Children, cooks and teachers need to see how much time is left without reading a clock. We want a wind-up visual countdown timer. A coloured area on a 60-minute dial shows the time remaining and shrinks to nothing, and then an alarm sounds that can be heard across a classroom. It must work without batteries, mains or charging.

It hangs on a painted steel refrigerator door, where one hand must be able to set it. It also lies on its back on a table, or stands on a shelf with its face tilted up a little. A time set by mistake can be lengthened or shortened. Kitchens are humid and greasy, so the timer gets wiped with a damp cloth, but it is never washed. Children will twist the control past its end and lean on it.

We make household goods and small clockwork. In house we have presswork, plastics moulding, turning, printing and assembly. Regular suppliers cover die casting, gear cutting, cold heading, strip and wire springs, plating, painting, rubber, glass, magnets, standard fasteners and packaging.

| Need | Target or limit |
|---|---|
| Yearly volume | 200,000 |
| Factory cost | at most 5 euros |
| Width across the face | at most 85 mm |
| Depth, with the control | at most 50 mm |
| Mass | at most 150 g |
| Longest setting | at least 50 min |
| Time error, hung upright or lying | at most 5% of a full setting |
| Alarm starts | within 1 min of zero |
| Alarm lasts | 3 to 6 s |
| Effort to set | at most 0.1 N m |
| Abuse of the control | 0.3 N m against either end, 50 N push |
| Grip on a painted steel door | twice its own weight, and no turning while it is set |

The designer's answer:

**What the brief asks of the mechanism**

One turn an hour suits a 60-minute dial, at 6 degrees to the minute. Three loads matter: 0.3 N m at the end stops, 50 N along the axis, and the setting torque, which the grip on the door must resist. The 5% error allows a simple regulator, and the 5 euros call for one.

**Decisions**

1. **A film threaded through the dial.** A rigid coloured half-disc that hides behind half the face can show only 30 minutes. I slit the dial and a PET disc, 0.15 mm thick and 42.4 mm across, and thread them together as one turn of a screw with 1.1 mm lead. Winding brings the colour in front, and running takes it behind. The film must stay threaded, so travel ends at 348 degrees, or 58 minutes. Another 3 degrees lie past zero.

2. **A bell round the movement.** A 13 mm deep cup facing backwards behind the movement would bring the depth to about 50 mm, the whole limit, with the hammer still to place. Facing forwards, the cup surrounds the rear half of the movement: 61 mm inside, over a 58 mm rear frame. The timer is then 42.5 mm deep from magnet to knob. The bell is held only at its centre, so that it can ring.

3. **A weighted lever as regulator.** A balance with a hairspring keeps better time, but costs more parts and adjustment. Here a 12-tooth wheel rocks a nylon lever that carries an aluminium disc 18 mm across. The train is 60/8 × 48/8 × 48/8 × 41/7 = 1,581, so 1,581 × 12 / 3,600 = 5.27 teeth pass each second.

4. **A long, preloaded mainspring.** The lever's rate follows roughly the square root of the torque. With one turn of preload, torque would nearly double over a full wind. With nine turns it rises by 9.97/9 = 1.11, and the rate by about 5%, or 2.6% either side of the mean. The strip is 0.2 × 2 mm and about 1,130 mm long, and gives 1.43 N mm a turn: 12.9 N mm at zero and 14.3 fully wound. With 18 free coils it would wind solid after 7.5 turns, so it is formed with 12, about 51 mm across, and tightened into its pocket, where the model draws the same strip with 18; the nine turns count from that free shape. Bending stress is 6 × 14.3 / (2 × 0.2²) = 1,070 MPa. It is higher locally, so the barrel goes at most half a turn past nine. Turning the barrel sets the rate coarsely. An eccentric lever bearing trims it, by an estimated 10% either way.

5. **A clutch that slips both ways.** The train cannot follow a quick hand, so the main wheel is gripped between a bowed leaf spring and a shim. At an estimated 34.6 N and a friction of 0.10, the leaf's tips slip at 9 mm radius and the clip in its groove at 1.8 mm: 34.6 × 0.10 × 10.8 = 37 N mm. Both springs together give 19. Setting takes 37 + 19 = 56 N mm, about 60 with bearing friction. This wheel is brass, since plastic would creep under the constant clamp.

6. **A separate spring for the bell.** After the release the shaft has only 5 degrees left to turn, too little to drive a ring. Winding therefore also winds a second spring through a cam's dog, while a ratchet lets the striking wheel stand still. The cam's rim holds up the hammer's tail, which locks the striking wheel. Near zero the tail meets a notch and throws the cam ahead through 12 degrees of lost motion, so it drops at once. A full wind gives 348/360 × 50/7 × 12 = 83 blows.

7. **Stops and thrust.** An acetal arm on the 4 mm steel shaft meets a lug on the front frame. At 22.9 mm radius, 0.3 N m gives 13.1 N. The lug's root, 5 × 1.9 mm, bends at 13.1 × 4.1 / 3.1 = 17 MPa. A push on the knob goes through the shaft's shoulder to a post on the rear frame: 50 N on 6.8 mm², or 7.4 MPa. A post on the rear shell stands 0.25 mm behind the bell's screw and backs it up.

8. **A broad magnet.** A rubber ring 54 × 24 × 2 mm pulls 18.4 cm² × 0.7 = 13 N. At a friction of 0.4 it holds 5 N of sliding and, at about 20 mm mean radius, 100 N mm of twist. The sole slants by 9.7 degrees, for standing, and runs 23.5 mm forward from the back, past the centre of mass at an estimated 18 mm.

**Making 200,000 a year**

- **Moulded ABS:** shells, frames, barrel and disc hub. The shells' walls and the frame's pillars have 0.6 degrees of draft. The shells snap together on 45-degree faces, so the bead strips from its core and the back can be prised off.
- **Moulded dial and lens:** the polystyrene dial has sunk dots and needs no printing. The lens is clear polycarbonate.
- **Moulded nylon and acetal:** small wheels, levers, cam and its driver, arbors, eccentric bearing and knob core, with unlike plastics in mesh. This serves the cost aim better than cut brass. Pivots are 1.00 mm in 1.08 mm holes, each within 0.035, so the tightest pair keeps 0.01 when dry. In humid air nylon can swell by about 1%, which takes up that 0.01, so the holes for nylon pivots must still be widened.
- **Pressed:** brass main wheel, aluminium inertia disc, zinc-plated steel hammer, nickel-plated drawn steel bell, and film disc with its printed white strip.
- **Other metal:** a cold-headed, nickel-plated shaft, a turned and anodised aluminium knob, and stainless strip springs.
- **Bought:** magnet, eight 2.2 × 6.5 tapping screws, M2.5 washer, 4 × 8 × 0.5 shim and 3.2 clip.

**Putting it together**

1. Press and stake the eccentric into the rear frame. Add alarm spring, alarm wheel, alarm arbor and cam.
2. Press and stake the disc and hammer on their levers. Stand levers and wheels in the frame.
3. Load the shaft with leaf, main wheel, shim, clip and cam driver, and stand it in. Oil with silicone, which does not attack ABS. Screw on the front frame.
4. Turn the bare shaft once round and on to 25 minutes, to preload the alarm spring.
5. Push on barrel, mainspring and spring arbor as one unit. Turn the barrel until the beat is right and lock it with its screw. Trim with the eccentric.
6. Screw the movement into the front shell, then fit the bell.
7. Thread film and dial, glue on the hub, lay them in and snap in the lens.
8. Glue the knob on its core, and push it on with the bell's screw resting on the bench. Snap on the back with its magnet.

**Check against the brief**

| Target | Verdict |
|---|---|
| Volume | every made piece suits moulds, presses or automatics |
| Cost | not costed; the weighted lever, moulded wheels and unprinted dial serve it |
| Width, depth | met: 75 and 42.5 mm |
| Mass | estimated 120 g; to be weighed |
| Longest setting | met: 58 min |
| Time error | to be tested; the spring alone gives ±2.6%, and each timer needs trimming |
| Alarm start | nominally 20 s early, estimated 50 s at worst; to be tested |
| Alarm length | about 3 s after a full wind, at the lower limit; to be tested, and if it falls short, a heavier hammer must slow the blows. **Missed** for any shorter time set directly |
| Setting effort | about 0.06 N m; to be tested, since it follows the clutch's friction |
| Twist and push | to be tested; the shaft's flats press on the nylon knob core at roughly 50 MPa, the tightest point and about where moist nylon yields, so the core must change to a stronger material, such as glass-filled nylon |
| Grip on the door | 5 N against 2.4 N, and 100 against 60 N mm; to be tested on paint |
| Heard across a classroom | to be tested |
| Damp cloth | to be tested; there are no seals, and the back has sound slots |

I accept these trade-offs. At zero a sliver of colour under 1 mm wide stays in front, since the film must stay threaded; a white strip 1.3 mm wide, printed along the film's front edge, reaches through the slit and hides it. The colour's rim then ends about 40 s short of the dots. The model gives the film one colour and only notes the strip. Without a hairspring the timer slows when hung well off upright. Two points I don't accept, and they stay open. Dry pivots slow the timer further or keep it from starting, so the oil's life has to be tested. And the alarm is too brief after short settings: for a full ring, the user winds to 58 minutes and turns back. Before release the buyer must say whether that will do for short times; if not, the alarm spring must fill early in each setting, which adds parts: a drive that lets go once the spring is full has still to be worked out, and the model doesn't have it. Filling it by 12 minutes would raise the setting torque to about 60 + 5 × (58/12 − 1) = 79 N mm, against the 100 that the magnet holds, to be tested on paint; shorter times would still need the turn back. I do accept that, off the door, the other hand must hold the case during setting.

design.py (build123d, millimetres) builds the pieces and their assembly, and ends with product, the parts list, where each made piece names the folder of its shop programs. Its other words: bodies: what moves as one, the first standing still; joins: how the copies of a body hold; joints: a tree, each at 0 in the pose drawn; stops: copies that meet at the end of a range; couples: gears, screws, belts and cables; followers: pushed along until they touch; springs: their two ends; order: each copy with the way it comes from, and how far; show: about six seconds of the product at work; set: formed after fitting; pushed: stays until it is moved on; in_place: wound, tied or threaded where it sits; limbs: a latch, tab or flap that bends as part of its piece; yearly: how many are made in a year; spec: the ratings, loads, sizes and flows of such a product; tolerances: datums, sizes and fits that matter, by piece. Part 1 of 2:

FILE: design.py
import math
from functools import cache

from build123d import *


# Case. Heights are from the magnet's face.
CASE_R, CASE_H, SEAM, SEAM_EDGE, WALL = 37.5, 40, 24, 0.15, 2
RIM_R, LEDGE_R = 32.9, 32.5  # opening of the rim, above and below the lens
RIM_EDGE, BACK_EDGE, FOOT_EDGE = 1.8, 1.2, 3
FOOT_Y, FOOT_GAP, ARCH, SOLE_L = 33.5, 29, 1.1, 23.5  # the sole at the back, and the arch between its two feet
DRAFT = 0.6
PLATE = 1.5  # dial floor and frames
LAP, LIP, TONGUE, KEY_W = 4, 1, 1, 3  # the front shell's lip lies over the rear shell's tongue
BEAD, BEAD_H, BARB_Y, BARB_W = 0.45, 1.2, 24, 6  # four barbs catch behind the lip's bead, on faces at 45 degrees
PRY_ANGLE, PRY_H = 12, 0.8  # notch in the seam at the top, which also clears the front shell's gate
MAGNET_R, MAGNET_HOLE_R, MAGNET_H, PROUD = 27, 12, 2, 0.5  # magnetic rubber: holds 5 N along a painted door, and 100 N mm of twist
BUFFER_R, BUFFER_GAP = 1.5, 0.25  # behind the bell's screw, takes a blow on the knob
VENT_R, VENT_SIZE, VENTS = 31.5, (7, 1.6), 10  # sound slots round the magnet

# Display
SETTING, TRAVEL = 150, 348  # degrees clockwise from zero, 6 to the minute; the last 2 minutes of the film stay threaded behind the dial
OVERRUN = 3  # the shaft runs so far past zero, until the sector's corner is in the slit
DIAL_Z, DIAL_R, DIAL_HOLE_R = 36, 32.2, 5.6
DIAL_T = 0.8  # moulded, so that its dots are sunk and not printed
SLIT_X, SLIT_W, SLIT_END = 1.15, 0.3, 25
DOTS, DOT_R, DOT_BIG, DOT_SMALL, DOT_DEPTH = 60, 22.5, 1.5, 0.9, 0.3
DISC_R, FILM, FILM_GAP = 21.2, 0.15, 0.07
LEAD = 1.1  # dial and disc are threaded into each other as one turn of a left-hand screw
RECESS_Z = 34.2  # floor behind the disc
HUB_R, HUB_NECK_R, HUB_FLANGE = 5.2, 3.2, 1.8
DRIVER_AT, DRIVER_SIZE = 4.4, (1.2, 1.6, 2.2)  # two lugs of the spring arbor, on which the hub floats
LENS_Z, LENS_T = 37.3, 1.3  # thickness
TAB_W, TAB_R = 6.4, 33.3  # reach under the rim
KNOB_R, KNOB_Z, KNOB_H = 7, 39, 3.5
KNOB_EDGE, RINGS, RING_PITCH, RING_FALL, RING_STEP = 0.3, 10, 0.6, 0.02, (0.15, 0.08)
STEM_R, STEM_H, KNOB_BORE_DEPTH = 4, 1.6, 2.5  # the knob's core
RIB_ANGLES, RIB_SPAN = (75, 120, -75, -120), 14  # degrees: crush ribs in its bore, which go on with about 100 N

# Frames and bell
REAR_Z, FRONT_Z, FRAME_R = 11, 26, 29  # inner faces of the frames
PILLAR_R, PILLAR_AT, PILLAR_ANGLES = 2.2, 26.3, (124, 200, 325)
SOCKET_H, SOCKET_SLOT = 1.8, 0.6  # the sockets take the pillars before the pivots enter
EAR_R, EAR_AT, EAR_ANGLES = 2.8, 31.5, (40, 150, 270)
SCREW_D, SCREW_L, SCREW_HEAD, PILOT_R, CLEAR_R = 2.2, 6.5, 1.8, 0.85, 1.2  # screw for plastics 2.2 x 6.5
PIVOT_R, PIVOT_L, ARBOR_R, END_PLAY, LEAD_IN = 0.5, 1.4, 1.1, 0.15, 0.3  # pivots and pallets take silicone oil, which leaves ABS whole
PLAY, SNUG, FINE = 0.08, 0.05, 0.04  # on the radius: slip fits, bearings on the shaft's axis, pivots
TIGHT, PUSH = 0.04, 0.02  # on the radius: press fits, and the spring arbor's push fit
STAKE = 0.4  # width and height of a heat-staked rim
BOSS_R, BOSS_Z = 1.8, 12.5  # rear bearings of the arbors
POST_R, POST_Z = 3, 18.2  # carries the shaft, the alarm arbor, the cam and the bell
ECCENTRIC, ECCENTRIC_R, SLOT = 0.4, 2, (0.8, 0.5)  # 60 degrees either way move the pallets 0.35, and the rate by about 10 %
BELL_Z, BELL_R, BELL_H, BELL_T, BELL_CORNER = 8, 30.5, 13, 0.6, 2.5  # R and corner are inside
SPIGOT_R = 2  # centres the bell
WASHER_R, WASHER_HOLE_R, WASHER_T = 3, 1.35, 0.5  # washer ISO 7089 M2.5

# Going train: 60/8 x 48/8 x 48/8 x 41/7 = 1581, so the escape teeth pass at 5.27 a second
MODULE, SHIFT, PRESSURE = 0.5, 0.5, 20
WHEEL_FORM, PINION_FORM = (1.15, 1.25, 0.2), (0.75, 1.55, 0.1)  # addendum, dedendum and backlash, in modules
MAIN_TEETH, WHEEL_TEETH, FOURTH_TEETH, LEAVES, STAR_LEAVES = 60, 48, 41, 8, 7
FACE, PINION_H, SECOND_PINION_H, MAIN_T = 1, 1.7, 2.4, 0.8
ALARM_Z, CAM_Z, LOW_Z, HIGH_Z, MAIN_Z = 13.5, 17.6, 19.7, 21.4, 23.1  # undersides of the five levels

# Escapement: the weighted lever of plain kitchen timers, whose rate is set by the barrel and trimmed by the eccentric
STAR_TEETH, STAR_R, STAR_ROOT_R = 12, 8, 6  # escape wheel and striking wheel
PALLET_AT, PALLET_SPAN, PALLET_DEPTH, PALLET_FACE, PALLET_SLOPE = 11.5, 75, 0.45, 2.4, 42
PALLET_TOE = 3.6  # length of the outer faces, on which a tooth's tip stays over the whole swing
TRIM = 0.04  # the escape lever stands so much further from its wheel
SWING, BEAT = 14, 8  # degrees either way: all that the lever can do, and what it does in running
ESCAPE_REST, STRIKE_REST = 3.4, 11.5  # degrees at which a tooth rests on a pallet
SEAT_R, SEAT_FLAT, SEAT_H = 1.5, 1.1, 1.5  # for the inertia disc or the hammer, which are as thick
INERTIA_R, INERTIA_RIM, INERTIA_HUB_R = 9, 2.3, 3.8

# Set shaft and clutch. The greased clutch slips at 34.6 N x 0.10 x (9 + 1.8) mm = 37 N mm, against 19 of both springs; setting takes about 60
SHAFT_R, SHAFT_FLAT, DEEP_FLAT, TIP_R, COLLAR_R, COLLAR_Z = 2, 1.5, 1, 1.2, 3.5, 24.8
SHAFT_ENDS = 16.4, KNOB_Z + KNOB_BORE_DEPTH
LEAF_R, LEAF_W, LEAF_TIP, LEAF_T, LEAF_BEND_R, LEAF_PLAY = 9, 12, 4, 0.3, 1.5, 0.02
LEAF_PRELOAD = 0.65  # the tips are pressed back so far
SHIM_R, SHIM_T = 4, 0.5  # shim ring DIN 988 4 x 8 x 0.5
CLIP_T, CLIP_R, GROOVE_R = 0.6, 3.5, 1.6  # E-clip DIN 6799 3.2
STOP_R, STOP_L, LUG_L, STOP_T, STOP_ANGLE = 22, 1.8, 5, 1.2, 20  # arm and lug bear 0.3 N m at the knob

# Springs. Mainspring 12.9 to 14.3 N mm, alarm spring 2.5 to 5 N mm; preloads are turns at zero
STRIP, COIL_PITCH, CORE_R, HOOK_R, HOOK_L = 0.2, 0.6, 4.5, 0.9, 0.6
MAIN_TURNS, MAIN_FREE, MAIN_W, MAIN_PRELOAD = 18, 12, 2, 9  # coils in the pocket and as formed; the preload counts from the free shape
ALARM_TURNS, ALARM_W, ALARM_PRELOAD = 10, 1.5, 1
BARREL_R, BARREL_T, BARREL_HOLE_R = 20, 1.1, 6  # the barrel is turned on its spigot to preload the mainspring
LOCKS, LOCK_AT, LOCK_ANGLE = 8, 19.2, 250  # and a screw in one of its notches locks it
RELIEF_W, RELIEF_H = 1.2, 0.5  # groove under the barrel, clear of the gate marks on the pivots' ends

# Alarm: a full wind gives 83 blows in about 3 s
ALARM_MODULE, ALARM_TEETH, STRIKE_ANGLE = 0.6, 50, 300
RATCHET_TEETH, RATCHET_R, RATCHET_DEPTH, WEB = 30, 12.5, 0.6, 1
PAWL_X, PAWL_T, PAWL_H, PAWL_ROOT = 10.4, 1, 1.4, -3.5
CAM_R, CAM_T, DOG_ANGLE = 11, 1.2, 5.5
DOG_RADII = 7.3, 9.3  # inside the floor of the cam's notch, so that the arbor's dog passes the hammer's tail at any end play
CAM_HUB_R, CAM_HUB_H, CAM_PLAY, CAM_FLOAT = 4.3, 1.8, 0.1, 0.25  # the cam turns freely on the shaft, between the post and its driver
FINGER_ROOT, FINGER_AT, FINGER_W, FINGER_Z = 3.4, 8, 2.4, 17.8  # the driver's finger bears with its round end in a slot of the cam
FINGER_WAY = 60  # opposite the notch, so that the play of the cam's bore does not shift the release
CAM_GATE_AT, GATE_ROOM = 3.4, (2.4, 2.8, 0.6)  # a recess under the driver clears the gate mark on the cam's hub
SNAP = 12  # degrees of lost motion in that slot: the hammer's tail, coming over the notch's corner, throws the cam ahead by so much
NOTCH_LEAD, RELEASE = 3, 2  # degrees before zero at which the corner reaches the tail and the bell is freed, 5 before the stop
NOTCH_FLANK, NOTCH_RAMP, NOTCH_W = 3, 14, 22  # degrees; at a full wind 5 of rim are left, and the ramp behind the notch cannot hook the tail
HEAD_WAY, HEAD_R, POISE_WAY, POISE_R, POISE_AT = 148, 3.5, -30, 3.2, 15  # the poise offsets the head's weight
HAMMER_ARM, EYE_R, TAIL_WAY, TAIL_R, BEAK = 2.5, 4, 84, 0.8, 3
BLOW, FALL = 5.5, -8.5  # degrees of the hammer from the cam's rim: on the bell, and in the notch; a tooth escapes at 3.7 either way

UP = (Align.CENTER, Align.CENTER, Align.MIN)
DOWN = (Align.CENTER, Align.CENTER, Align.MAX)
CUT = Mode.SUBTRACT


def polar(radius, angle):
    return Vector(radius, 0).rotate(Axis.Z, angle)


def taper(height):
    return height * math.tan(math.radians(DRAFT))


def meshed(turn, way, teeth, mate):
    """How far a gear of mate teeth is turned to mesh with one that is turned by turn, and lies along way from it."""
    return way + 180 + 180 / mate - (turn - way) * teeth / mate


FLOOR_Z, FIELD_R = DIAL_Z - DIAL_T, DISC_R + 0.3
DISC_Z = DIAL_Z + FILM_GAP + LEAD * (SETTING / 360 - 1)  # underside of the film, half way round
HUB_Z = DISC_Z - LEAD / 2 - HUB_FLANGE
DECK_Z = FRONT_Z + PLATE
SPRING_Z = DECK_Z + BARREL_T + END_PLAY
STOP_Z, STOP_W = SPRING_Z + MAIN_W + 0.25, (360 - TRAVEL - OVERRUN) / 2
CLIP_Z = MAIN_Z - SHIM_T - CLIP_T
COLLAR = (SHAFT_R, COLLAR_Z), (COLLAR_R, COLLAR_Z), (COLLAR_R, FRONT_Z - END_PLAY), (SHAFT_R, FRONT_Z - END_PLAY)
LEAF_BOW = COLLAR_Z - LEAF_T - MAIN_Z - MAIN_T
CAM_SLOT_W = FINGER_W + 2 * FINGER_AT * math.sin(math.radians(SNAP / 2))
PAWL_Z = ALARM_Z + WEB + END_PLAY
PAWL_TIP = Vector(PAWL_X, math.sqrt((RATCHET_R - SNUG) ** 2 - PAWL_X**2))
ARBOR_AT, STRIKE_AT = MODULE * (MAIN_TEETH + LEAVES) / 2, ALARM_MODULE * (ALARM_TEETH + STAR_LEAVES) / 2  # the going train stands on one circle
STEP, LAST_STEP = (2 * math.degrees(math.asin(MODULE * teeth / 4 / ARBOR_AT)) for teeth in (WHEEL_TEETH + LEAVES, FOURTH_TEETH + STAR_LEAVES))
SECOND, THIRD, FOURTH, ESCAPE = (polar(ARBOR_AT, a) for a in (0, STEP, 2 * STEP, 2 * STEP + LAST_STEP))
STRIKE = polar(STRIKE_AT, STRIKE_ANGLE)
TICK_WAY, RING_WAY = 2 * STEP + LAST_STEP - 90, STRIKE_ANGLE + 90  # from each lever to its wheel
TICK, RING = ESCAPE - polar(PALLET_AT + TRIM, TICK_WAY), STRIKE - polar(PALLET_AT, RING_WAY)
SHAFT_FROM_HAMMER = Vector(PALLET_AT, STRIKE_AT)
TRIMMER = TICK + polar(ECCENTRIC, TICK_WAY + 90)
PILLARS = [polar(PILLAR_AT, a) for a in PILLAR_ANGLES]
EARS = [polar(EAR_AT, a) for a in EAR_ANGLES]
PIVOTS, LOCK = (SECOND, THIRD, FOURTH, ESCAPE, STRIKE, RING), polar(LOCK_AT, LOCK_ANGLE)
ESCAPE_TURN, STRIKE_TURN = TICK_WAY + ESCAPE_REST, RING_WAY + STRIKE_REST
FOURTH_TURN = meshed(ESCAPE_TURN, 2 * STEP + LAST_STEP / 2 - 90, STAR_LEAVES, FOURTH_TEETH)
THIRD_TURN = meshed(FOURTH_TURN, 1.5 * STEP - 90, LEAVES, WHEEL_TEETH)
SECOND_TURN = meshed(THIRD_TURN, 0.5 * STEP - 90, LEAVES, WHEEL_TEETH)
MAIN_TURN = meshed(SECOND_TURN, 180, LEAVES, MAIN_TEETH)
ALARM_TURN = meshed(STRIKE_TURN, STRIKE_ANGLE - 180, STAR_LEAVES, ALARM_TEETH)


def turned(*profile, rounds=()):
    """A body of revolution from (radius, height) corners; rounds: (corner's number, radius)."""
    with BuildPart() as body:
        with BuildSketch(Plane.XZ) as section:
            Polygon(*profile, align=None)
            for corner, radius in rounds:
                fillet(section.vertices().sort_by_distance((*profile[corner], 0))[0], radius)
        revolve(axis=Axis.Z)
    return body.part


def post(radius, root, end):
    """A round boss or core pin, drafted from its root; radius is that of its end."""
    return turned((0, root), (radius + taper(abs(end - root)), root), (radius, end), (0, end))


def ring(inner, outer, root, end):
    """A round rib or groove, drafted from its root; the radii are those of its end."""
    draft = taper(abs(end - root))
    return turned((inner - draft, root), (outer + draft, root), (outer, end), (inner, end))


def sector(inner, outer, start, angle):
    with BuildSketch() as outline:
        Polygon((0, 0), polar(2 * outer, start), polar(2 * outer, start + angle), align=None)
        Circle(outer, mode=Mode.INTERSECT)
        Circle(inner, mode=CUT)
    return outline.sketch


def d_shape(radius, flat):
    with BuildSketch() as outline:
        Circle(radius)
        with Locations((flat + radius, 0)):
            Rectangle(2 * radius, 2 * radius, mode=CUT)
    return outline.sketch


def two_flats(on_round, on_flats):
    """A bore, with so much play, for the shaft's front end, whose unlike flats fit one way only."""
    return d_shape(SHAFT_R + on_round, DEEP_FLAT + on_flats) & d_shape(SHAFT_R + on_round, SHAFT_FLAT + on_flats).rotate(Axis.Z, 180)


def slab(outline, start, height, draft=0):
    return extrude(Pos(0, 0, start) * outline, height, dir=(0, 0, 1), taper=draft, mode=Mode.PRIVATE)


@cache
def gear(teeth, module=MODULE):
    """Involute teeth, the first on +x; pinions are shifted out and wheels in."""
    shift, (addendum, dedendum, backlash) = (SHIFT, PINION_FORM) if teeth <= LEAVES else (-SHIFT, WHEEL_FORM)
    pitch, pressure = module * teeth / 2, math.radians(PRESSURE)
    base, root, tip = pitch * math.cos(pressure), pitch + module * (shift - dedendum), pitch + module * (shift + addendum)
    thickness = module * (math.pi / 2 + 2 * shift * math.tan(pressure) - backlash)
    involute = lambda r: math.tan(math.acos(base / r)) - math.acos(base / r)
    flank = [(r, math.degrees(thickness / 2 / pitch + involute(pitch) - involute(r))) for r in (base, (base + tip) / 2, tip)]
    left, right = ([polar(r, side * a) for r, a in flank] for side in (1, -1))
    with BuildSketch() as tooth:
        with BuildLine():
            Polyline(left[0], left[0] * 0.7, right[0] * 0.7, right[0])
            ThreePointArc(*right)
            Line(right[2], left[2])
            ThreePointArc(*left)
        make_face()
    with BuildSketch() as outline:
        Circle(root)
        with PolarLocations(0, teeth):
            add(tooth.sketch)
    return outline.sketch


def star():
    corners = (STAR_ROOT_R, -6), (STAR_R, -1.1), (STAR_R, 1.1), (STAR_ROOT_R, 6)
    with BuildSketch() as outline:
        Polygon(*[polar(r, a + k * 360 / STAR_TEETH) for k in range(STAR_TEETH) for r, a in corners], align=None)
    return outline.sketch


def hook_slot():
    """The slot for a spring's hook, about the middle of its bend; the hook lies along -x and bears on the round edge."""
    with BuildSketch() as outline:
        with Locations((0.25, -1)):
            Rectangle(2.3, 2)
        with Locations((-2, 0)):
            SlotCenterToCenter(4, 2 * HOOK_R - STRIP, mode=CUT)
    return outline.sketch


def coil_r(turns):
    return CORE_R + STRIP / 2 + turns * COIL_PITCH


def spring_core():
    with BuildSketch() as outline:
        Circle(CORE_R)
        with Locations((coil_r(0) - HOOK_R, 0)):
            add(hook_slot(), mode=CUT)
    return outline.sketch


def spring_pocket(turns):
    with BuildSketch() as outline:
        Circle(coil_r(turns) + PLATE)
        Circle(coil_r(turns) + STRIP / 2, mode=CUT)
        with Locations(Location((coil_r(turns) + HOOK_R, 0), 180)):
            add(hook_slot(), mode=CUT)
    return outline.sketch.rotate(Axis.Z, -SETTING)


def spiral(radius, lead, offset, slit):
    """One clockwise turn that rises by lead, from a slit that lies offset to the left of zero."""
    start = 90 + math.degrees(math.asin((offset - slit / 2) / radius))
    angle = 360 - math.degrees(slit / radius)
    turns = [angle * k / 36 for k in range(37)]
    return Edge.make_spline([polar(radius, start - a) + (0, 0, lead * (a / 360 - 0.5)) for a in turns], parameters=[a / angle for a in turns])


def ramp(inner, outer, thickness, outer_lead=LEAD, offset=0, slit=SLIT_W):
    face = Face.make_surface_from_curves(spiral(inner, LEAD, offset, slit), spiral(outer, outer_lead, offset, slit))
    return Solid.extrude(face, (0, 0, thickness))


def tabs(reach):
    with BuildSketch() as outline:
        Circle(reach)
        Rectangle(2 * reach + 1, TAB_W, mode=Mode.INTERSECT)
    return outline.sketch


def tab_windows():
    """Open toward the back, so that the core forms the catches for the lens."""
    with BuildPart() as windows:
        with BuildSketch(Plane.XZ):
            Polygon((LEDGE_R - 0.5, RECESS_Z - 1), (CASE_R - 3, RECESS_Z - 1), (CASE_R - 3, LENS_Z + 0.1), (LEDGE_R - 0.25, LENS_Z + 0.1), align=None)
        extrude(amount=TAB_W / 2 + 0.15, both=True)
        mirror(about=Plane.YZ)
    return windows.part


def make_front_shell():
    top, inner, lap = CASE_R - taper(CASE_H - SEAM), CASE_R - WALL, CASE_R - LIP
    with BuildPart() as shell:
        add(turned(
            (top, CASE_H), (RIM_R + taper(3), CASE_H), (RIM_R, LENS_Z), (LEDGE_R, LENS_Z), (LEDGE_R - taper(2), FLOOR_Z),
            (SLIT_END + 1.5, FLOOR_Z), (SLIT_END - 1, RECESS_Z), (DIAL_HOLE_R, RECESS_Z), (DIAL_HOLE_R, RECESS_Z - PLATE),
            (SLIT_END - 0.5, RECESS_Z - PLATE), (SLIT_END + 2, FLOOR_Z - PLATE), (RIM_R + 1.1, FLOOR_Z - PLATE),
            (RIM_R + 1.2, CASE_H - WALL), (inner - taper(10), CASE_H - WALL), (inner, SEAM + LAP + 0.2), (lap - taper(LAP), SEAM + LAP + 0.2),
            (lap, SEAM + BEAD_H + BEAD), (lap - BEAD, SEAM + BEAD_H), (lap - BEAD + taper(BEAD_H), SEAM),
            (CASE_R, SEAM), rounds=[(0, RIM_EDGE), (1, 1)]))
        add(tab_windows(), mode=CUT)
        with Locations((0, lap - 0.2, SEAM + 1.2)):  # key for the rear shell
            Box(KEY_W, 1.5, LAP - 1, align=UP)
        with Locations(*EARS):  # bosses for the movement
            add(post(SCREW_D, FLOOR_Z - PLATE + 0.1, DECK_Z))
            add(post(PILOT_R, DECK_Z, FLOOR_Z - PLATE), mode=CUT)
    return shell.part


def sole(depth, inset=0):
    """The slanted plane on which the timer stands, or one that starts depth further in at the back."""
    return Pos(0, inset + depth - FOOT_Y) * Rot(math.degrees(math.atan((CASE_R - FOOT_Y + depth) / SOLE_L)), 0, 0)


def beyond(plane):
    return plane * Solid.make_box(80, 20, 80, Plane((-40, -20, -40)))


def pry_notch():
    return slab(sector(CASE_R - LIP - BEAD, CASE_R + 1, 90 - PRY_ANGLE / 2, PRY_ANGLE), SEAM - PRY_H, PRY_H)

def make_rear_shell():
    back, lap, floor = CASE_R - taper(SEAM), CASE_R - LIP - BEAD - PLAY, PROUD + WALL
    inner, catch = lap - TONGUE, SEAM + BEAD_H - PLAY
    arch_r = FOOT_GAP**2 / (8 * ARCH)
    with BuildPart() as shell:
        add(turned((back, PROUD), (CASE_R, SEAM - SEAM_EDGE), (CASE_R - SEAM_EDGE, SEAM), (lap, SEAM), (lap - taper(LAP), SEAM + LAP), (0, SEAM + LAP), (0, PROUD)))
        add(beyond(sole(0)), mode=CUT)
        with Locations(sole(ARCH) * Pos(0, -arch_r)):
            Cylinder(arch_r, 2 * SEAM + 4, mode=CUT)
        fillet([edge for edge in shell.edges() if edge.geom_type not in (GeomType.CIRCLE, GeomType.LINE) and (edge @ 0.5).Z > 1], FOOT_EDGE)
        fillet(shell.faces().sort_by(Axis.Z)[0].edges(), BACK_EDGE)
        barb = turned((lap - 0.5, catch - 0.5), (lap + BEAD, catch + BEAD), (lap + BEAD, catch + BEAD + 0.4), (lap - 0.5, SEAM + LAP - 0.1))
        for side in 1, -1:  # four barbs, whose ends lie along x for the slides
            add(barb & Solid.make_box(2 * CASE_R, BARB_W, CASE_H, Plane((-CASE_R, side * BARB_Y - BARB_W / 2))))
        room = turned((0, floor), (inner - taper(SEAM + LAP), floor), (inner, SEAM + LAP), (0, SEAM + LAP), rounds=[(1, 1)])
        add(room - beyond(sole(ARCH, WALL + 0.2)), mode=CUT)
        add(ring(MAGNET_HOLE_R - PLATE, MAGNET_R + PLATE, floor, MAGNET_H + PLATE))
        add(post(BUFFER_R, floor, BELL_Z - WASHER_T - SCREW_HEAD - BUFFER_GAP))
        add(ring(MAGNET_HOLE_R - 0.3, MAGNET_R + 0.3, 0, MAGNET_H), mode=CUT)
        with BuildSketch():
            with PolarLocations(VENT_R, VENTS, -45, 270, endpoint=True):
                SlotOverall(*VENT_SIZE, rotation=90)
        extrude(amount=floor, mode=CUT)
        with Locations((0, lap, SEAM + 1)):
            Box(KEY_W + 0.2, 3, LAP, align=UP, mode=CUT)
        add(pry_notch(), mode=CUT)
    return shell.part


def dial_sheet(thickness, slit=SLIT_W, hole=DIAL_HOLE_R):
    """A flat ring, the screw surface that the disc runs on, and a blend between the two."""
    field = spiral(SLIT_END, 0, SLIT_X, slit)
    with BuildPart() as sheet:
        with BuildSketch():
            Circle(DIAL_R)
            add(tabs(RIM_R - 0.1))
            make_face([field, Edge.make_line(field @ 1, field @ 0)], mode=CUT)
        extrude(amount=thickness)
        add(ramp(FIELD_R, SLIT_END, thickness, 0, SLIT_X, slit))
        add(ramp(hole, FIELD_R, thickness, LEAD, SLIT_X, slit))
    return sheet.part

def dots():
    lead = LEAD * (SLIT_END - DOT_R) / (SLIT_END - FIELD_R)
    big, small = (Solid.make_cone(d / 2 - DOT_DEPTH, d / 2 + 0.2, DOT_DEPTH + 0.2) for d in (DOT_BIG, DOT_SMALL))
    return [Pos(polar(DOT_R, 90 - k * 360 / DOTS) + (0, 0, DIAL_T - DOT_DEPTH + lead * (k / DOTS - 0.5))) * (small if k % 5 else big) for k in range(DOTS)]


def make_dial():
    with BuildPart() as dial:
        add(dial_sheet(DIAL_T))
        add(dots(), mode=CUT)
    return dial.part


def make_sector_disc():
    """Cut flat from film; it takes this shape when it is threaded through the dial.

    A white strip 1.3 wide is printed on its face, along the edge that lies in front."""
    with BuildPart() as disc:
        add(ramp(HUB_NECK_R + 0.1, DISC_R, FILM))
    return disc.part


def make_disc_hub():
    with BuildPart() as hub:
        Cylinder(HUB_R, HUB_FLANGE + LEAD, align=UP)
        with Locations((0, 0, HUB_FLANGE + LEAD / 2)):
            add(ramp(HUB_NECK_R - 0.5, HUB_R + 0.5, 2, slit=0.01), mode=CUT)
        Cylinder(HUB_NECK_R, HUB_FLANGE + LEAD + 0.3, align=UP)
        add(slab(d_shape(SHAFT_R + PLAY, DEEP_FLAT + 2 * PLAY), 0, 5), mode=CUT)
        with PolarLocations(DRIVER_AT - DRIVER_SIZE[0] / 2 - 0.2, 2):
            Box(HUB_R, DRIVER_SIZE[1] + 2 * PLAY, 5, align=(Align.MIN, Align.CENTER, Align.MIN), mode=CUT)
    return hub.part


def make_lens():
    skirt, edge = LENS_Z - DIAL_Z, LEDGE_R - 0.15
    with BuildPart() as lens:
        add(turned((STEM_R + 0.4, skirt), (edge - 1.1, skirt), (edge - 1, 0), (edge, 0), (edge, skirt), (RIM_R - 0.1, skirt),
                   (RIM_R - 0.1, skirt + LENS_T), (STEM_R + 0.4, skirt + LENS_T)))
        add(turned((edge - 0.5, 0), (edge, 0), (TAB_R, skirt - 0.5), (TAB_R, skirt), (edge - 0.5, skirt)) & slab(tabs(CASE_R), 0, skirt))
    return lens.part


def make_knob():
    rim = KNOB_H - RINGS * RING_FALL
    rings = [((k + 1) * RING_PITCH + out, KNOB_H - k * RING_FALL - down) for k in range(RINGS) for out, down in ((0, 0), RING_STEP)]
    with BuildPart() as knob:
        add(turned((0, KNOB_H), *rings, (KNOB_R - KNOB_EDGE, rim), (KNOB_R, rim - KNOB_EDGE), (KNOB_R, KNOB_EDGE), (KNOB_R - KNOB_EDGE, 0),
                   (STEM_R, 0), (STEM_R, KNOB_BORE_DEPTH), (0, KNOB_BORE_DEPTH)))
    return knob.part


def make_knob_core():  # glued into the knob; the shaft's flats drive it, and four ribs hold it on
    with BuildPart() as core:
        with BuildSketch(Plane.XY.offset(-STEM_H)):
            Circle(STEM_R - SNUG)
            add(two_flats(PLAY, 0), mode=CUT)
            add([sector(SHAFT_R - TIGHT, SHAFT_R + 1, a - RIB_SPAN / 2, RIB_SPAN) for a in RIB_ANGLES])
        extrude(amount=STEM_H + KNOB_BORE_DEPTH)
        chamfer(core.faces().sort_by(Axis.Z)[-1].outer_wire().edges(), LEAD_IN)
    return core.part


def make_rear_frame():
    with BuildPart() as frame:
        with Locations((0, 0, REAR_Z - PLATE)):
            Cylinder(FRAME_R, PLATE, align=UP)
        add(slab(spring_pocket(ALARM_TURNS), REAR_Z, ALARM_Z - REAR_Z - 0.1))
        add(post(POST_R - taper(POST_Z - REAR_Z), REAR_Z, POST_Z))
        add(post(POST_R, REAR_Z - PLATE, BELL_Z + BELL_T))
        with Locations((0, 0, BELL_Z + 0.1)):
            Cylinder(SPIGOT_R, BELL_T, align=UP)
        add(post(PILOT_R, BELL_Z, SHAFT_ENDS[0]), mode=CUT)
        with Locations((0, 0, SHAFT_ENDS[0] - 0.4)):
            Cylinder(TIP_R + SNUG, 3, align=UP, mode=CUT)
        with Locations(*PILLARS):
            add(post(PILLAR_R, REAR_Z, FRONT_Z))
            add(post(PILOT_R, FRONT_Z, FRONT_Z - SCREW_L), mode=CUT)
            add(post(PILLAR_R - 1, REAR_Z - PLATE, FRONT_Z - SCREW_L - 1), mode=CUT)
        with Locations(*PIVOTS):
            add(post(BOSS_R, REAR_Z, BOSS_Z))
            Cylinder(PIVOT_R + FINE, BOSS_Z, align=UP, mode=CUT)
        with Locations(TRIMMER):
            Cylinder(ECCENTRIC_R, BOSS_Z, align=UP, mode=CUT)
    return frame.part


def countersinks():
    return [Pos(spot) * Solid.make_cone(PIVOT_R + FINE + LEAD_IN, PIVOT_R + FINE, LEAD_IN) for spot in (*PIVOTS, TICK)]


def make_front_frame():
    socket = PILLAR_R + SNUG
    with BuildPart() as frame:
        with BuildSketch() as plan:
            Circle(FRAME_R + 1)
            with Locations(*EARS):
                Circle(EAR_R)
            fillet(plan.vertices().filter_by(lambda v: abs(Vector(v).length - FRAME_R - 1) < 0.01 and abs(v.X - FRAME_R - 1) > 0.01), 1.5)
        extrude(amount=PLATE)
        with Locations(PILLARS[0], PILLARS[2]):  # a round socket and a slotted one locate the rear frame
            add(turned((socket, 0), (socket, 0.3 - SOCKET_H), (socket + 0.3, -SOCKET_H), (socket + 1.3, -SOCKET_H), (socket + 1.3, 0)))
        with BuildSketch():
            with Locations(PILLARS[2]):
                SlotCenterToCenter(SOCKET_SLOT, 2 * socket, rotation=(PILLAR_ANGLES[0] + PILLAR_ANGLES[2]) / 2 + 90)
        extrude(amount=-SOCKET_H, mode=CUT)
        add(ring(CORE_R + 0.4, BARREL_HOLE_R - PLAY, PLATE, PLATE + BARREL_T - 0.1))
        with Locations(LOCK):
            add(post(SCREW_D, 0, PLATE + BARREL_T - SCREW_L))
            Cylinder(PILOT_R, 2 * SCREW_L, mode=CUT)
        add(slab(sector(STOP_R, STOP_R + LUG_L, STOP_ANGLE, STOP_W), PLATE, STOP_Z + STOP_T - DECK_Z, DRAFT))
        with BuildSketch():
            Circle(SHAFT_R + SNUG)
            with Locations(*PIVOTS, TICK):
                Circle(PIVOT_R + FINE)
            with Locations(*PILLARS, *EARS):
                Circle(CLEAR_R)
        extrude(amount=PLATE, mode=CUT)
        add(countersinks(), mode=CUT)
    return frame.part


def make_eccentric_bearing(rim=(ECCENTRIC_R + STAKE, STAKE)):  # staked friction-tight, and turned to trim the rate
    with BuildPart() as bearing:
        Cylinder(ECCENTRIC_R + 1, BOSS_Z - REAR_Z, align=UP)
        Cylinder(ECCENTRIC_R + TIGHT, PLATE, align=DOWN)
        with Locations((0, 0, -PLATE)):
            Cylinder(*rim, align=DOWN)
        with Locations((0, -ECCENTRIC, -0.2)):
            Cylinder(PIVOT_R + FINE, 2, align=UP, mode=CUT)
        with Locations((0, 0, SLOT[1] - PLATE)):
            Box(SLOT[0], 3 * ECCENTRIC_R, 2, align=DOWN, mode=CUT)
    return bearing.part


def shaft_profile(*middle, longer=0):
    """From the rear pivot, by way of the middle corners, to the chamfered front end."""
    rear, front, shoulder = SHAFT_ENDS[0], SHAFT_ENDS[1] + longer, POST_Z + END_PLAY
    return [(0, rear), (TIP_R - LEAD_IN, rear), (TIP_R, rear + LEAD_IN), (TIP_R, shoulder), (SHAFT_R, shoulder), *middle,
            (SHAFT_R, front - 0.5), (SHAFT_R - LEAD_IN, front), (0, front)]


def make_set_shaft():
    groove = (SHAFT_R, CLIP_Z), (GROOVE_R, CLIP_Z), (GROOVE_R, CLIP_Z + CLIP_T + 0.05), (SHAFT_R, CLIP_Z + CLIP_T + 0.05)
    front = DECK_Z + END_PLAY, SHAFT_ENDS[1]
    with BuildPart() as shaft:
        add(turned(*shaft_profile(*groove, *COLLAR)))
        for flat, start, end in (SHAFT_FLAT, POST_Z + END_PLAY, COLLAR_Z), (DEEP_FLAT, *front), (-SHAFT_FLAT, *front):
            with Locations((flat + math.copysign(1, flat), 0, start)):
                Box(2, 4, end - start, align=UP, mode=CUT)
    return shaft.part


def make_main_wheel():
    with BuildPart() as wheel:
        with BuildSketch():
            add(gear(MAIN_TEETH))
            Circle(SHAFT_R + SNUG, mode=CUT)
        extrude(amount=MAIN_T)
    return wheel.part


def leaf_outline():
    with BuildSketch() as outline:
        half = (COLLAR_R, -LEAF_W / 2), (LEAF_R, -LEAF_TIP / 2), (LEAF_R, LEAF_TIP / 2), (COLLAR_R, LEAF_W / 2)
        Polygon(*half, *[(-x, -y) for x, y in half], align=None)
        fillet(outline.vertices(), 1.5)
        add(d_shape(SHAFT_R + LEAF_PLAY, SHAFT_FLAT + LEAF_PLAY), mode=CUT)
    return outline.sketch


def make_clutch_spring():  # a bowed leaf, keyed to the shaft
    with BuildPart() as leaf:
        with BuildSketch(Plane.XZ):
            with BuildLine():
                under = FilletPolyline((-LEAF_R, -LEAF_BOW), (-COLLAR_R, 0), (COLLAR_R, 0), (LEAF_R, -LEAF_BOW), radius=LEAF_BEND_R)
                offset(under, amount=LEAF_T, side=Side.LEFT)
            make_face()
        extrude(amount=LEAF_W, both=True)
        add(slab(leaf_outline(), -1, 2), mode=Mode.INTERSECT)
    return leaf.part


def arbor(level):
    """Runs from frame to frame, tapering away from z = 0, which lies at level; it stands on a narrow shoulder."""
    rear, front, end = BOSS_Z + END_PLAY - level, FRONT_Z - END_PLAY - level, PIVOT_R - 0.1
    return turned((0, rear - PIVOT_L), (end, rear - PIVOT_L), (PIVOT_R, rear - PIVOT_L + LEAD_IN), (PIVOT_R, rear), (PIVOT_R + 0.25, rear),
                  (ARBOR_R - taper(-rear), rear + LEAD_IN), (ARBOR_R, 0), (ARBOR_R - taper(front), front), (PIVOT_R, front),
                  (PIVOT_R, front + PIVOT_L - LEAD_IN), (end, front + PIVOT_L), (0, front + PIVOT_L))


def wheel_and_pinion(outline, level, pinion, pinion_from, pinion_h=PINION_H):
    with BuildPart() as wheel:
        add(arbor(level))
        add(slab(outline, 0, FACE))
        add(slab(pinion, pinion_from, pinion_h))
    return wheel.part


def make_second_wheel():
    return wheel_and_pinion(gear(WHEEL_TEETH), HIGH_Z, gear(LEAVES), FACE, SECOND_PINION_H)


def make_third_wheel():
    return wheel_and_pinion(gear(WHEEL_TEETH), LOW_Z, gear(LEAVES), FACE)


def make_fourth_wheel():
    return wheel_and_pinion(gear(FOURTH_TEETH), HIGH_Z, gear(LEAVES), -PINION_H)


def make_escape_wheel():
    return wheel_and_pinion(star(), LOW_Z, gear(STAR_LEAVES), FACE)


def make_striking_wheel():
    return wheel_and_pinion(star(), LOW_Z, gear(STAR_LEAVES, ALARM_MODULE), ALARM_Z - LOW_Z, LOW_Z - ALARM_Z)


def make_pallet_lever(rim=(Circle(SEAT_R + STAKE), STAKE)):  # its wheel lies on +x, and the seat's end is staked
    way = 180 - PALLET_SPAN / 2
    tip = Vector(PALLET_AT, 0) + polar(STAR_R - PALLET_DEPTH, way)
    heel, toe = polar(PALLET_FACE, way + PALLET_SLOPE), polar(PALLET_FACE, way - PALLET_SLOPE)
    seat_z = CAM_Z - LOW_Z
    with BuildPart() as lever:
        with BuildSketch():
            Polygon((-2.2, 0), (1.9, 0), tip + heel * 0.9, tip, tip + toe.normalized() * PALLET_TOE, tip + toe + heel * 0.6, (-2.2, 2), align=None)
            mirror(about=Plane.XZ)
        extrude(amount=FACE)
        add(arbor(LOW_Z))
        add(post(SEAT_R + STAKE, 0, seat_z + SEAT_H))
        add(slab(d_shape(SEAT_R + TIGHT, SEAT_FLAT + TIGHT), seat_z, SEAT_H))
        add(slab(rim[0], seat_z - rim[1], rim[1]))
    return lever.part


def make_inertia_disc():  # two windows leave its weight in the rim
    with BuildSketch() as windows:
        Circle(INERTIA_R - INERTIA_RIM)
        Circle(INERTIA_HUB_R, mode=CUT)
        Rectangle(2 * INERTIA_R, INERTIA_RIM, mode=CUT)
        fillet(windows.vertices(), SEAT_H / 2)
    with BuildPart() as disc:
        with BuildSketch():
            Circle(INERTIA_R)
            add([windows.sketch, d_shape(SEAT_R, SEAT_FLAT)], mode=CUT)
        extrude(amount=SEAT_H)
    return disc.part


def reach(way, swing, radius, far):
    """The point on a ray from the hammer's pivot that lies radius from the set shaft at that swing."""
    along = SHAFT_FROM_HAMMER.dot(polar(1, way + swing))
    return polar(along + far * math.sqrt(along**2 - SHAFT_FROM_HAMMER.length**2 + radius**2), way)


def tail_end():
    return reach(TAIL_WAY, 0, CAM_R + TAIL_R + 0.01, -1)


def hammer_outline():
    head, poise, tail = reach(HEAD_WAY, BLOW, BELL_R - HEAD_R, 1), polar(POISE_AT, POISE_WAY), tail_end()
    elbow = tail + (tail - SHAFT_FROM_HAMMER).normalized() * BEAK
    with BuildSketch() as outline:
        Circle(EYE_R)
        SlotCenterPoint((elbow + tail) / 2, tail, 2 * TAIL_R)
        for end in head, poise, elbow:
            SlotCenterPoint(end / 2, end, HAMMER_ARM)
        for end, radius in (head, HEAD_R), (poise, POISE_R):
            with Locations(end):
                Circle(radius)
        offset(amount=0.7)  # out and in again rounds the inside corners
        offset(amount=-0.7)
    return outline.sketch


def make_hammer():  # its tail is the alarm lever
    with BuildPart() as hammer:
        with BuildSketch():
            add(hammer_outline())
            add(d_shape(SEAT_R, SEAT_FLAT), mode=CUT)
        extrude(amount=SEAT_H)
    return hammer.part


def spring(turns, width):
    """A spiral of half circles with a hook at each end."""
    start, end = coil_r(0), coil_r(turns)
    with BuildPart() as coil:
        with BuildSketch():
            with BuildLine():
                leg = Line((start - HOOK_R - HOOK_L, -HOOK_R), (start - HOOK_R, -HOOK_R))
                leg = JernArc(leg @ 1, leg % 1, HOOK_R, 90)
                for k in range(2 * turns):
                    leg = JernArc(leg @ 1, leg % 1, start + COIL_PITCH * (k + 0.5) / 2, 180)
                leg = JernArc(leg @ 1, leg % 1, HOOK_R, -90)
                Line(leg @ 1, (end + HOOK_R + HOOK_L, HOOK_R))
                offset(amount=STRIP / 2, side=Side.BOTH, kind=Kind.INTERSECTION)
            make_face()
        extrude(amount=width)
    return coil.part


def make_mainspring():  # drawn as tightened into its pocket; it is formed with MAIN_FREE coils, about 51 across
    return spring(MAIN_TURNS, MAIN_W)


def make_alarm_spring():
    return spring(ALARM_TURNS, ALARM_W)


def make_barrel():
    with BuildPart() as barrel:
        with BuildSketch():
            Circle(BARREL_R)
            Circle(BARREL_HOLE_R, mode=CUT)
            with PolarLocations(LOCK_AT + 1, LOCKS, LOCK_ANGLE):
                SlotCenterToCenter(2, 2 * CLEAR_R, mode=CUT)
        extrude(amount=BARREL_T)
        add(slab(spring_pocket(MAIN_TURNS), BARREL_T, MAIN_W + 0.1))
        add(ring(ARBOR_AT - RELIEF_W / 2, ARBOR_AT + RELIEF_W / 2, 0, RELIEF_H), mode=CUT)
    return barrel.part


def make_spring_arbor():  # its flange covers the mainspring and carries the stop arm
    core, half = STOP_Z - DECK_Z - END_PLAY, STOP_W / 2
    way = STOP_ANGLE - OVERRUN - half
    with BuildPart() as body:
        add(slab(spring_core(), -core, core))
        Cylinder(coil_r(MAIN_TURNS), STOP_T, align=UP)
        with BuildSketch():
            side = (coil_r(MAIN_TURNS) - 1, 20), (STOP_R - 0.3, half), (STOP_R + STOP_L, half)
            Polygon(*[polar(r, way - a) for r, a in side], *[polar(r, way + a) for r, a in side[::-1]], align=None)
        extrude(amount=STOP_T)
        with Locations((0, 0, STOP_T)), PolarLocations(DRIVER_AT, 2):
            Box(*DRIVER_SIZE, align=UP)
        add(slab(two_flats(-PUSH, -PUSH), -core, core + STOP_T), mode=CUT)
    return body.part

def make_alarm_cam():  # it sits on the post, and its slot takes the driver's finger with lost motion
    dog = CAM_Z - PAWL_Z - PAWL_H - 0.3
    held, fallen = (RING + tail_end().rotate(Axis.Z, RING_WAY + swing) for swing in (0, FALL))
    corner, floor = math.degrees(math.atan2(held.Y, held.X)) + SNAP + NOTCH_LEAD, fallen.length - TAIL_R
    notch = (floor, NOTCH_FLANK), (CAM_R, 0), (2 * CAM_R, 0), (CAM_R, NOTCH_W), (floor, NOTCH_W - NOTCH_RAMP)
    with BuildPart() as cam:
        with BuildSketch():
            Circle(CAM_R)
            Polygon(*[polar(r, corner - a) for r, a in notch], align=None, mode=CUT)
            Circle(floor)
        extrude(amount=CAM_T)
        Cylinder(CAM_HUB_R, CAM_HUB_H, align=UP)
        add(slab(sector(*DOG_RADII, 180, DOG_ANGLE), -dog, dog))
        Cylinder(POST_R + PLAY, POST_Z - CAM_Z, align=UP, mode=CUT)
        Cylinder(SHAFT_R + CAM_PLAY, CAM_HUB_H, align=UP, mode=CUT)
        chamfer(cam.faces().sort_by(Axis.Z)[-1].inner_wires()[0].edges(), LEAD_IN)
        with BuildSketch(Plane.XY.rotated((0, 0, FINGER_WAY + SNAP / 2))):
            RectangleRounded(FINGER_AT + FINGER_W / 2 + 0.3, CAM_SLOT_W, FINGER_W / 2, align=(Align.MIN, Align.CENTER))
            Circle(POST_R + PLAY, mode=CUT)
        extrude(amount=CAM_HUB_H, mode=CUT)
    return cam.part


def make_cam_driver():  # pressed on the shaft's flat, up to the clip
    hub, top = CAM_Z + CAM_HUB_H + CAM_FLOAT - FINGER_Z, CLIP_Z - FINGER_Z
    with BuildPart() as driver:
        with BuildSketch() as finger:
            SlotCenterPoint(polar(FINGER_AT / 2, FINGER_WAY), polar(FINGER_AT, FINGER_WAY), FINGER_W)
            Circle(FINGER_ROOT, mode=CUT)
        extrude(amount=CAM_T)
        with BuildSketch():
            Circle(CAM_HUB_R)
            add(finger.sketch, mode=Mode.INTERSECT)
        extrude(amount=hub)
        with BuildSketch(Plane.XY.offset(hub)):
            Circle(CAM_HUB_R)
            add(d_shape(SHAFT_R - TIGHT, SHAFT_FLAT - TIGHT), mode=CUT)
        extrude(amount=top - hub)
        chamfer(driver.faces().sort_by(Axis.Z)[-1].inner_wires()[0].edges(), LEAD_IN)
        with Locations(Location(polar(CAM_GATE_AT, -SNAP / 2) + (0, 0, hub), -SNAP / 2)):
            Box(*GATE_ROOM, align=UP, mode=CUT)
    return driver.part

def make_alarm_arbor():
    foot, top = REAR_Z + 0.05 - PAWL_Z, CAM_Z - 0.3 - PAWL_Z
    back = PAWL_X - PAWL_T
    with BuildPart() as body:
        with BuildSketch():
            Circle(RATCHET_R - RATCHET_DEPTH - 0.8)
            with Locations((back - 1.3, PAWL_ROOT)):
                Rectangle(5, 15, align=Align.MIN, mode=CUT)
            Polygon((back, PAWL_ROOT), (PAWL_X, PAWL_ROOT), PAWL_TIP, PAWL_TIP * (back / PAWL_X), align=None)
        extrude(amount=PAWL_H)
        add(slab(sector(*DOG_RADII, 179.9, -DOG_ANGLE), 0, top))
        add(slab(spring_core(), foot, ALARM_W + 0.3))
        with Locations((0, 0, foot + ALARM_W + 0.3)):
            Cylinder(CORE_R, top - foot - ALARM_W - 0.2, align=UP)
        add(post(POST_R + SNUG - taper(top - foot), foot, top + 0.1), mode=CUT)
    return body.part


def make_alarm_wheel():
    first = math.degrees(math.atan2(PAWL_TIP.Y, PAWL_TIP.X)) + 0.1 - SETTING - ALARM_TURN
    with BuildPart() as wheel:
        add(slab(gear(ALARM_TEETH, ALARM_MODULE), 0, WEB + END_PLAY + PAWL_H))
        with BuildSketch(Plane.XY.offset(WEB)):
            Polygon(*[polar(r, first + k * 360 / RATCHET_TEETH) for k in range(RATCHET_TEETH) for r in (RATCHET_R, RATCHET_R - RATCHET_DEPTH)], align=None)
        extrude(amount=2, mode=CUT)
        Cylinder(CORE_R + PLAY, WEB, align=UP, mode=CUT)
    return wheel.part


def make_bell():
    with BuildPart() as bell:
        add(turned((BELL_R + BELL_T, 0), (BELL_R + BELL_T, BELL_H), (BELL_R, BELL_H), (BELL_R, BELL_T), (SPIGOT_R + SNUG, BELL_T), (SPIGOT_R + SNUG, 0),
                   rounds=[(0, BELL_CORNER + BELL_T), (3, BELL_CORNER)]))
    return bell.part


def make_shim_ring():
    return turned((SHAFT_R, 0), (SHIM_R, 0), (SHIM_R, SHIM_T), (SHAFT_R, SHIM_T))


def make_washer():
    return turned((WASHER_HOLE_R, 0), (WASHER_R, 0), (WASHER_R, WASHER_T), (WASHER_HOLE_R, WASHER_T))


def make_clip():
    with BuildPart() as clip:
        with BuildSketch():
            Circle(CLIP_R)
            Circle(GROOVE_R, mode=CUT)
            with Locations((CLIP_R, 0)):
                Rectangle(2 * CLIP_R, 2.7, mode=CUT)
        extrude(amount=CLIP_T)
    return clip.part


def make_screw():
    shank = SCREW_D / 2
    with BuildPart() as screw:
        add(turned((0, -SCREW_L), (0.2, -SCREW_L), (shank, 1.75 - SCREW_L), (shank, 0), (2.1, 0), (2.1, 1.05), (1.4, SCREW_HEAD), (0, SCREW_HEAD)))
        with Locations((0, 0, 0.8)):
            for turn in 0, 90:
                Box(2, 0.5, 1, rotation=(0, 0, turn), align=UP, mode=CUT)
    return screw.part


def make_magnet():
    return turned((MAGNET_HOLE_R, 0), (MAGNET_R, 0), (MAGNET_R, MAGNET_H), (MAGNET_HOLE_R, MAGNET_H))


def at(height, turn=0, spot=Vector()):
    return Location((spot.X, spot.Y, height), (0, 0, turn))


if __name__ == "__main__":
    lever, screw, flip = make_pallet_lever(), make_screw(), Rot(180, 0, 0)
    assembly = Compound(children=[
        at(0) * make_front_shell(),  # Front shell-1
        at(0) * make_rear_shell(),  # Rear shell-1
        at(0) * make_magnet(),  # Magnet-1
        at(FLOOR_Z) * make_dial(),  # Dial-1
        at(DISC_Z, -SETTING) * make_sector_disc(),  # Sector disc-1
        at(HUB_Z, -SETTING) * make_disc_hub(),  # Disc hub-1
        at(DIAL_Z) * make_lens(),  # Lens-1
        at(KNOB_Z, -SETTING) * make_knob(),  # Knob-1
        at(KNOB_Z, -SETTING) * make_knob_core(),  # Knob core-1
        at(0) * make_rear_frame(),  # Rear frame-1
        at(FRONT_Z) * make_front_frame(),  # Front frame-1
        at(REAR_Z, TICK_WAY, TRIMMER) * make_eccentric_bearing(),  # Eccentric bearing-1
        at(0, -SETTING) * make_set_shaft(),  # Set shaft-1
        at(STOP_Z, -SETTING) * make_spring_arbor(),  # Spring arbor-1
        at(DECK_Z) * make_barrel(),  # Barrel-1
        at(SPRING_Z, -SETTING) * make_mainspring(),  # Mainspring-1
        at(MAIN_Z, MAIN_TURN) * make_main_wheel(),  # Main wheel-1
        at(COLLAR_Z - LEAF_T, -SETTING) * make_clutch_spring(),  # Clutch spring-1
        at(CLIP_Z + CLIP_T) * make_shim_ring(),  # Shim ring-1
        at(CLIP_Z, -SETTING) * make_clip(),  # Clip-1
        at(HIGH_Z, SECOND_TURN, SECOND) * make_second_wheel(),  # Second wheel-1
        at(LOW_Z, THIRD_TURN, THIRD) * make_third_wheel(),  # Third wheel-1
        at(HIGH_Z, FOURTH_TURN, FOURTH) * make_fourth_wheel(),  # Fourth wheel-1
        at(LOW_Z, ESCAPE_TURN, ESCAPE) * make_escape_wheel(),  # Escape wheel-1
        at(LOW_Z, TICK_WAY, TICK) * lever,  # Pallet lever-1
        at(CAM_Z, TICK_WAY, TICK) * make_inertia_disc(),  # Inertia disc-1
        at(CAM_Z, -SETTING) * make_alarm_cam(),  # Alarm cam-1
        at(FINGER_Z, -SETTING) * make_cam_driver(),  # Cam driver-1
        at(PAWL_Z, -SETTING) * make_alarm_arbor(),  # Alarm arbor-1
        at(REAR_Z + END_PLAY, -SETTING) * make_alarm_spring(),  # Alarm spring-1
        at(ALARM_Z, ALARM_TURN) * make_alarm_wheel(),  # Alarm wheel-1
        at(LOW_Z, STRIKE_TURN, STRIKE) * make_striking_wheel(),  # Striking wheel-1
        at(LOW_Z, RING_WAY, RING) * lever,  # Pallet lever-2
        at(CAM_Z, RING_WAY, RING) * make_hammer(),  # Hammer-1
        at(BELL_Z) * make_bell(),  # Bell-1
        at(BELL_Z - WASHER_T) * make_washer(),  # Washer-1
        *[at(DECK_Z, 0, spot) * screw for spot in PILLARS],  # Screw
        *[at(FRONT_Z, 0, spot) * flip * screw for spot in EARS],  # Screw
        at(BELL_Z - WASHER_T) * flip * screw,  # Screw-7
        at(DECK_Z + BARREL_T, 0, LOCK) * screw,  # Screw-8
    ])

MINT, Z = "#b5e3cb plastic", [0, 0, 1]
ACETAL, NYLON, SPRING = ("acetal (POM)", "white plastic"), ("PA6", "#e8e0c8 plastic"), ("stainless spring steel 301", "stainless steel")
MADE = {
    "Front shell": ("ABS", MINT), "Rear shell": ("ABS", MINT), "Dial": ("HIPS", "#ececec plastic"), "Sector disc": ("PET", "#aed0c6 plastic"),
    "Disc hub": ("ABS", "white plastic"), "Lens": ("PC", "clear"), "Knob": ("aluminium 6061-T6", "dark grey anodised aluminium"),
    "Knob core": NYLON, "Rear frame": ("ABS", "black plastic"), "Front frame": ("ABS", "black plastic"), "Eccentric bearing": ACETAL,
    "Set shaft": ("cold-heading steel C10C", "nickel"), "Spring arbor": ACETAL, "Barrel": ("ABS", "black plastic"), "Mainspring": SPRING,
    "Clutch spring": SPRING, "Main wheel": ("brass C260", "brass"), "Second wheel": NYLON, "Third wheel": ACETAL, "Fourth wheel": NYLON,
    "Escape wheel": ACETAL, "Pallet lever": NYLON, "Inertia disc": ("aluminium 5052-H32", "aluminium"), "Alarm cam": ACETAL,
    "Cam driver": NYLON, "Alarm arbor": ACETAL, "Alarm spring": SPRING, "Alarm wheel": NYLON, "Striking wheel": ACETAL,
    "Hammer": ("steel DC01", "zinc steel"), "Bell": ("steel DC01", "nickel"),
}
pieces = {name: {"folder": name.lower().replace(" ", "_"), "material": material, "finish": finish} for name, (material, finish) in MADE.items()}
for name in "Sector disc", "Mainspring", "Alarm spring", "Clutch spring":
    pieces[name]["flexible"] = True
for name in "Sector disc", "Pallet lever", "Eccentric bearing":
    pieces[name]["set"] = True


def hinge(name, moves, spot, on="case", **more):
    return {"name": name, "type": "hinge", "on": on, "moves": moves, "at": [spot.X, spot.Y, LOW_Z], "axis": Z, **more}


def put(*copies, way=1):
    return {"put": list(copies), "from": [0, 0, way], "travel": 30}


def hook(turns, height):
    return list(polar(coil_r(turns), -SETTING) + (0, 0, height))


def close(*points):
    return {"features": [{"at": list(point), "size": [-0.035, 0.035]} for point in points]}


def placed(*points):
    return {"features": [{"at": list(point), "place": 0.07} for point in points]}


CENTRE = Vector()
LEVELS = {"Second wheel": HIGH_Z, "Third wheel": LOW_Z, "Fourth wheel": HIGH_Z, "Escape wheel": LOW_Z, "Striking wheel": LOW_Z, "Pallet lever": LOW_Z}
product = {
    "name": "Wind-up 60-minute visual timer",
    "yearly": 200000,
    "pieces": pieces | {
        "Magnet": {"bought": "self-adhesive magnetic rubber ring 54 x 24 x 2, anisotropic, 0.7 N/cm2",
                   "material": "rubber", "finish": "black rubber", "grams": 13.6},
        "Washer": {"bought": "ISO7089 M2.5"},
        "Shim ring": {"bought": "shim ring 4 x 8 x 0.5, steel, DIN 988", "material": "steel strip, cold rolled", "finish": "steel", "grams": 0.148},
        "Clip": {"bought": "DIN6799 3.2"},
        "Screw": {"bought": "TAPPING 2.2x6.5"},
    },
    "bodies": {
        "case": ["Front shell-1"],
        "shaft": ["Set shaft-1", "Knob-1", "Knob core-1", "Spring arbor-1", "Clip-1", "Shim ring-1", "Clutch spring-1", "Cam driver-1"],
        "sector": ["Sector disc-1", "Disc hub-1"], "cam": ["Alarm cam-1"],
        "main wheel": ["Main wheel-1"], "second wheel": ["Second wheel-1"], "third wheel": ["Third wheel-1"], "fourth wheel": ["Fourth wheel-1"],
        "escape wheel": ["Escape wheel-1"], "escape lever": ["Pallet lever-1", "Inertia disc-1"],
        "alarm arbor": ["Alarm arbor-1"], "alarm wheel": ["Alarm wheel-1"], "striking wheel": ["Striking wheel-1"], "hammer": ["Pallet lever-2", "Hammer-1"],
    },
    "joins": [
        ["Rear shell-1", "Front shell-1", "snap"], ["Lens-1", "Front shell-1", "snap"],
        ["Magnet-1", "Rear shell-1", "glue"], ["Sector disc-1", "Disc hub-1", "glue"],
        ["Eccentric bearing-1", "Rear frame-1", "press"], ["Eccentric bearing-1", "Rear frame-1", "stake"],
        ["Knob-1", "Knob core-1", "glue"], ["Knob core-1", "Set shaft-1", "press"], ["Spring arbor-1", "Set shaft-1", "press"],
        ["Cam driver-1", "Set shaft-1", "press"], ["Inertia disc-1", "Pallet lever-1", "press"], ["Hammer-1", "Pallet lever-2", "press"],
        ["Inertia disc-1", "Pallet lever-1", "stake"], ["Hammer-1", "Pallet lever-2", "stake"],
    ],
    "joints": [
        hinge("tick", "escape lever", TICK, range=[-SWING, SWING]),
        hinge("escape", "escape wheel", ESCAPE), hinge("fourth", "fourth wheel", FOURTH), hinge("third", "third wheel", THIRD),
        hinge("second", "second wheel", SECOND), hinge("main", "main wheel", CENTRE),
        # The clutch: it slips on the main wheel without end, and the range is the shaft's against the frame
        hinge("set", "shaft", CENTRE, "main wheel", range=[SETTING - TRAVEL, SETTING + OVERRUN], holds_by=["Clutch spring-1", "Main wheel-1"]),
        {"name": "float", "type": "slide", "on": "shaft", "moves": "sector", "at": [0, 0, HUB_Z], "axis": Z},
        hinge("trip", "cam", CENTRE, "shaft", range=[-SNAP, 0]),
        hinge("ring", "hammer", RING, range=[FALL, BLOW], after={"set": SETTING - RELEASE}),
        hinge("strike", "striking wheel", STRIKE), hinge("alarm", "alarm wheel", CENTRE),
        hinge("ratchet", "alarm arbor", CENTRE, "alarm wheel"),
    ],
    "limbs": [{"name": "pawl", "of": "Alarm arbor-1", "box": [[PAWL_X - PAWL_T - 0.3, PAWL_ROOT + 0.2, -0.1], [PAWL_X + 0.3, PAWL_TIP.Y + 0.3, PAWL_H + 0.1]],
               "at": list(Vector(PAWL_X - PAWL_T / 2, PAWL_ROOT + 0.2, PAWL_Z + PAWL_H / 2).rotate(Axis.Z, -SETTING)), "axis": Z, "range": [0, 4]}],
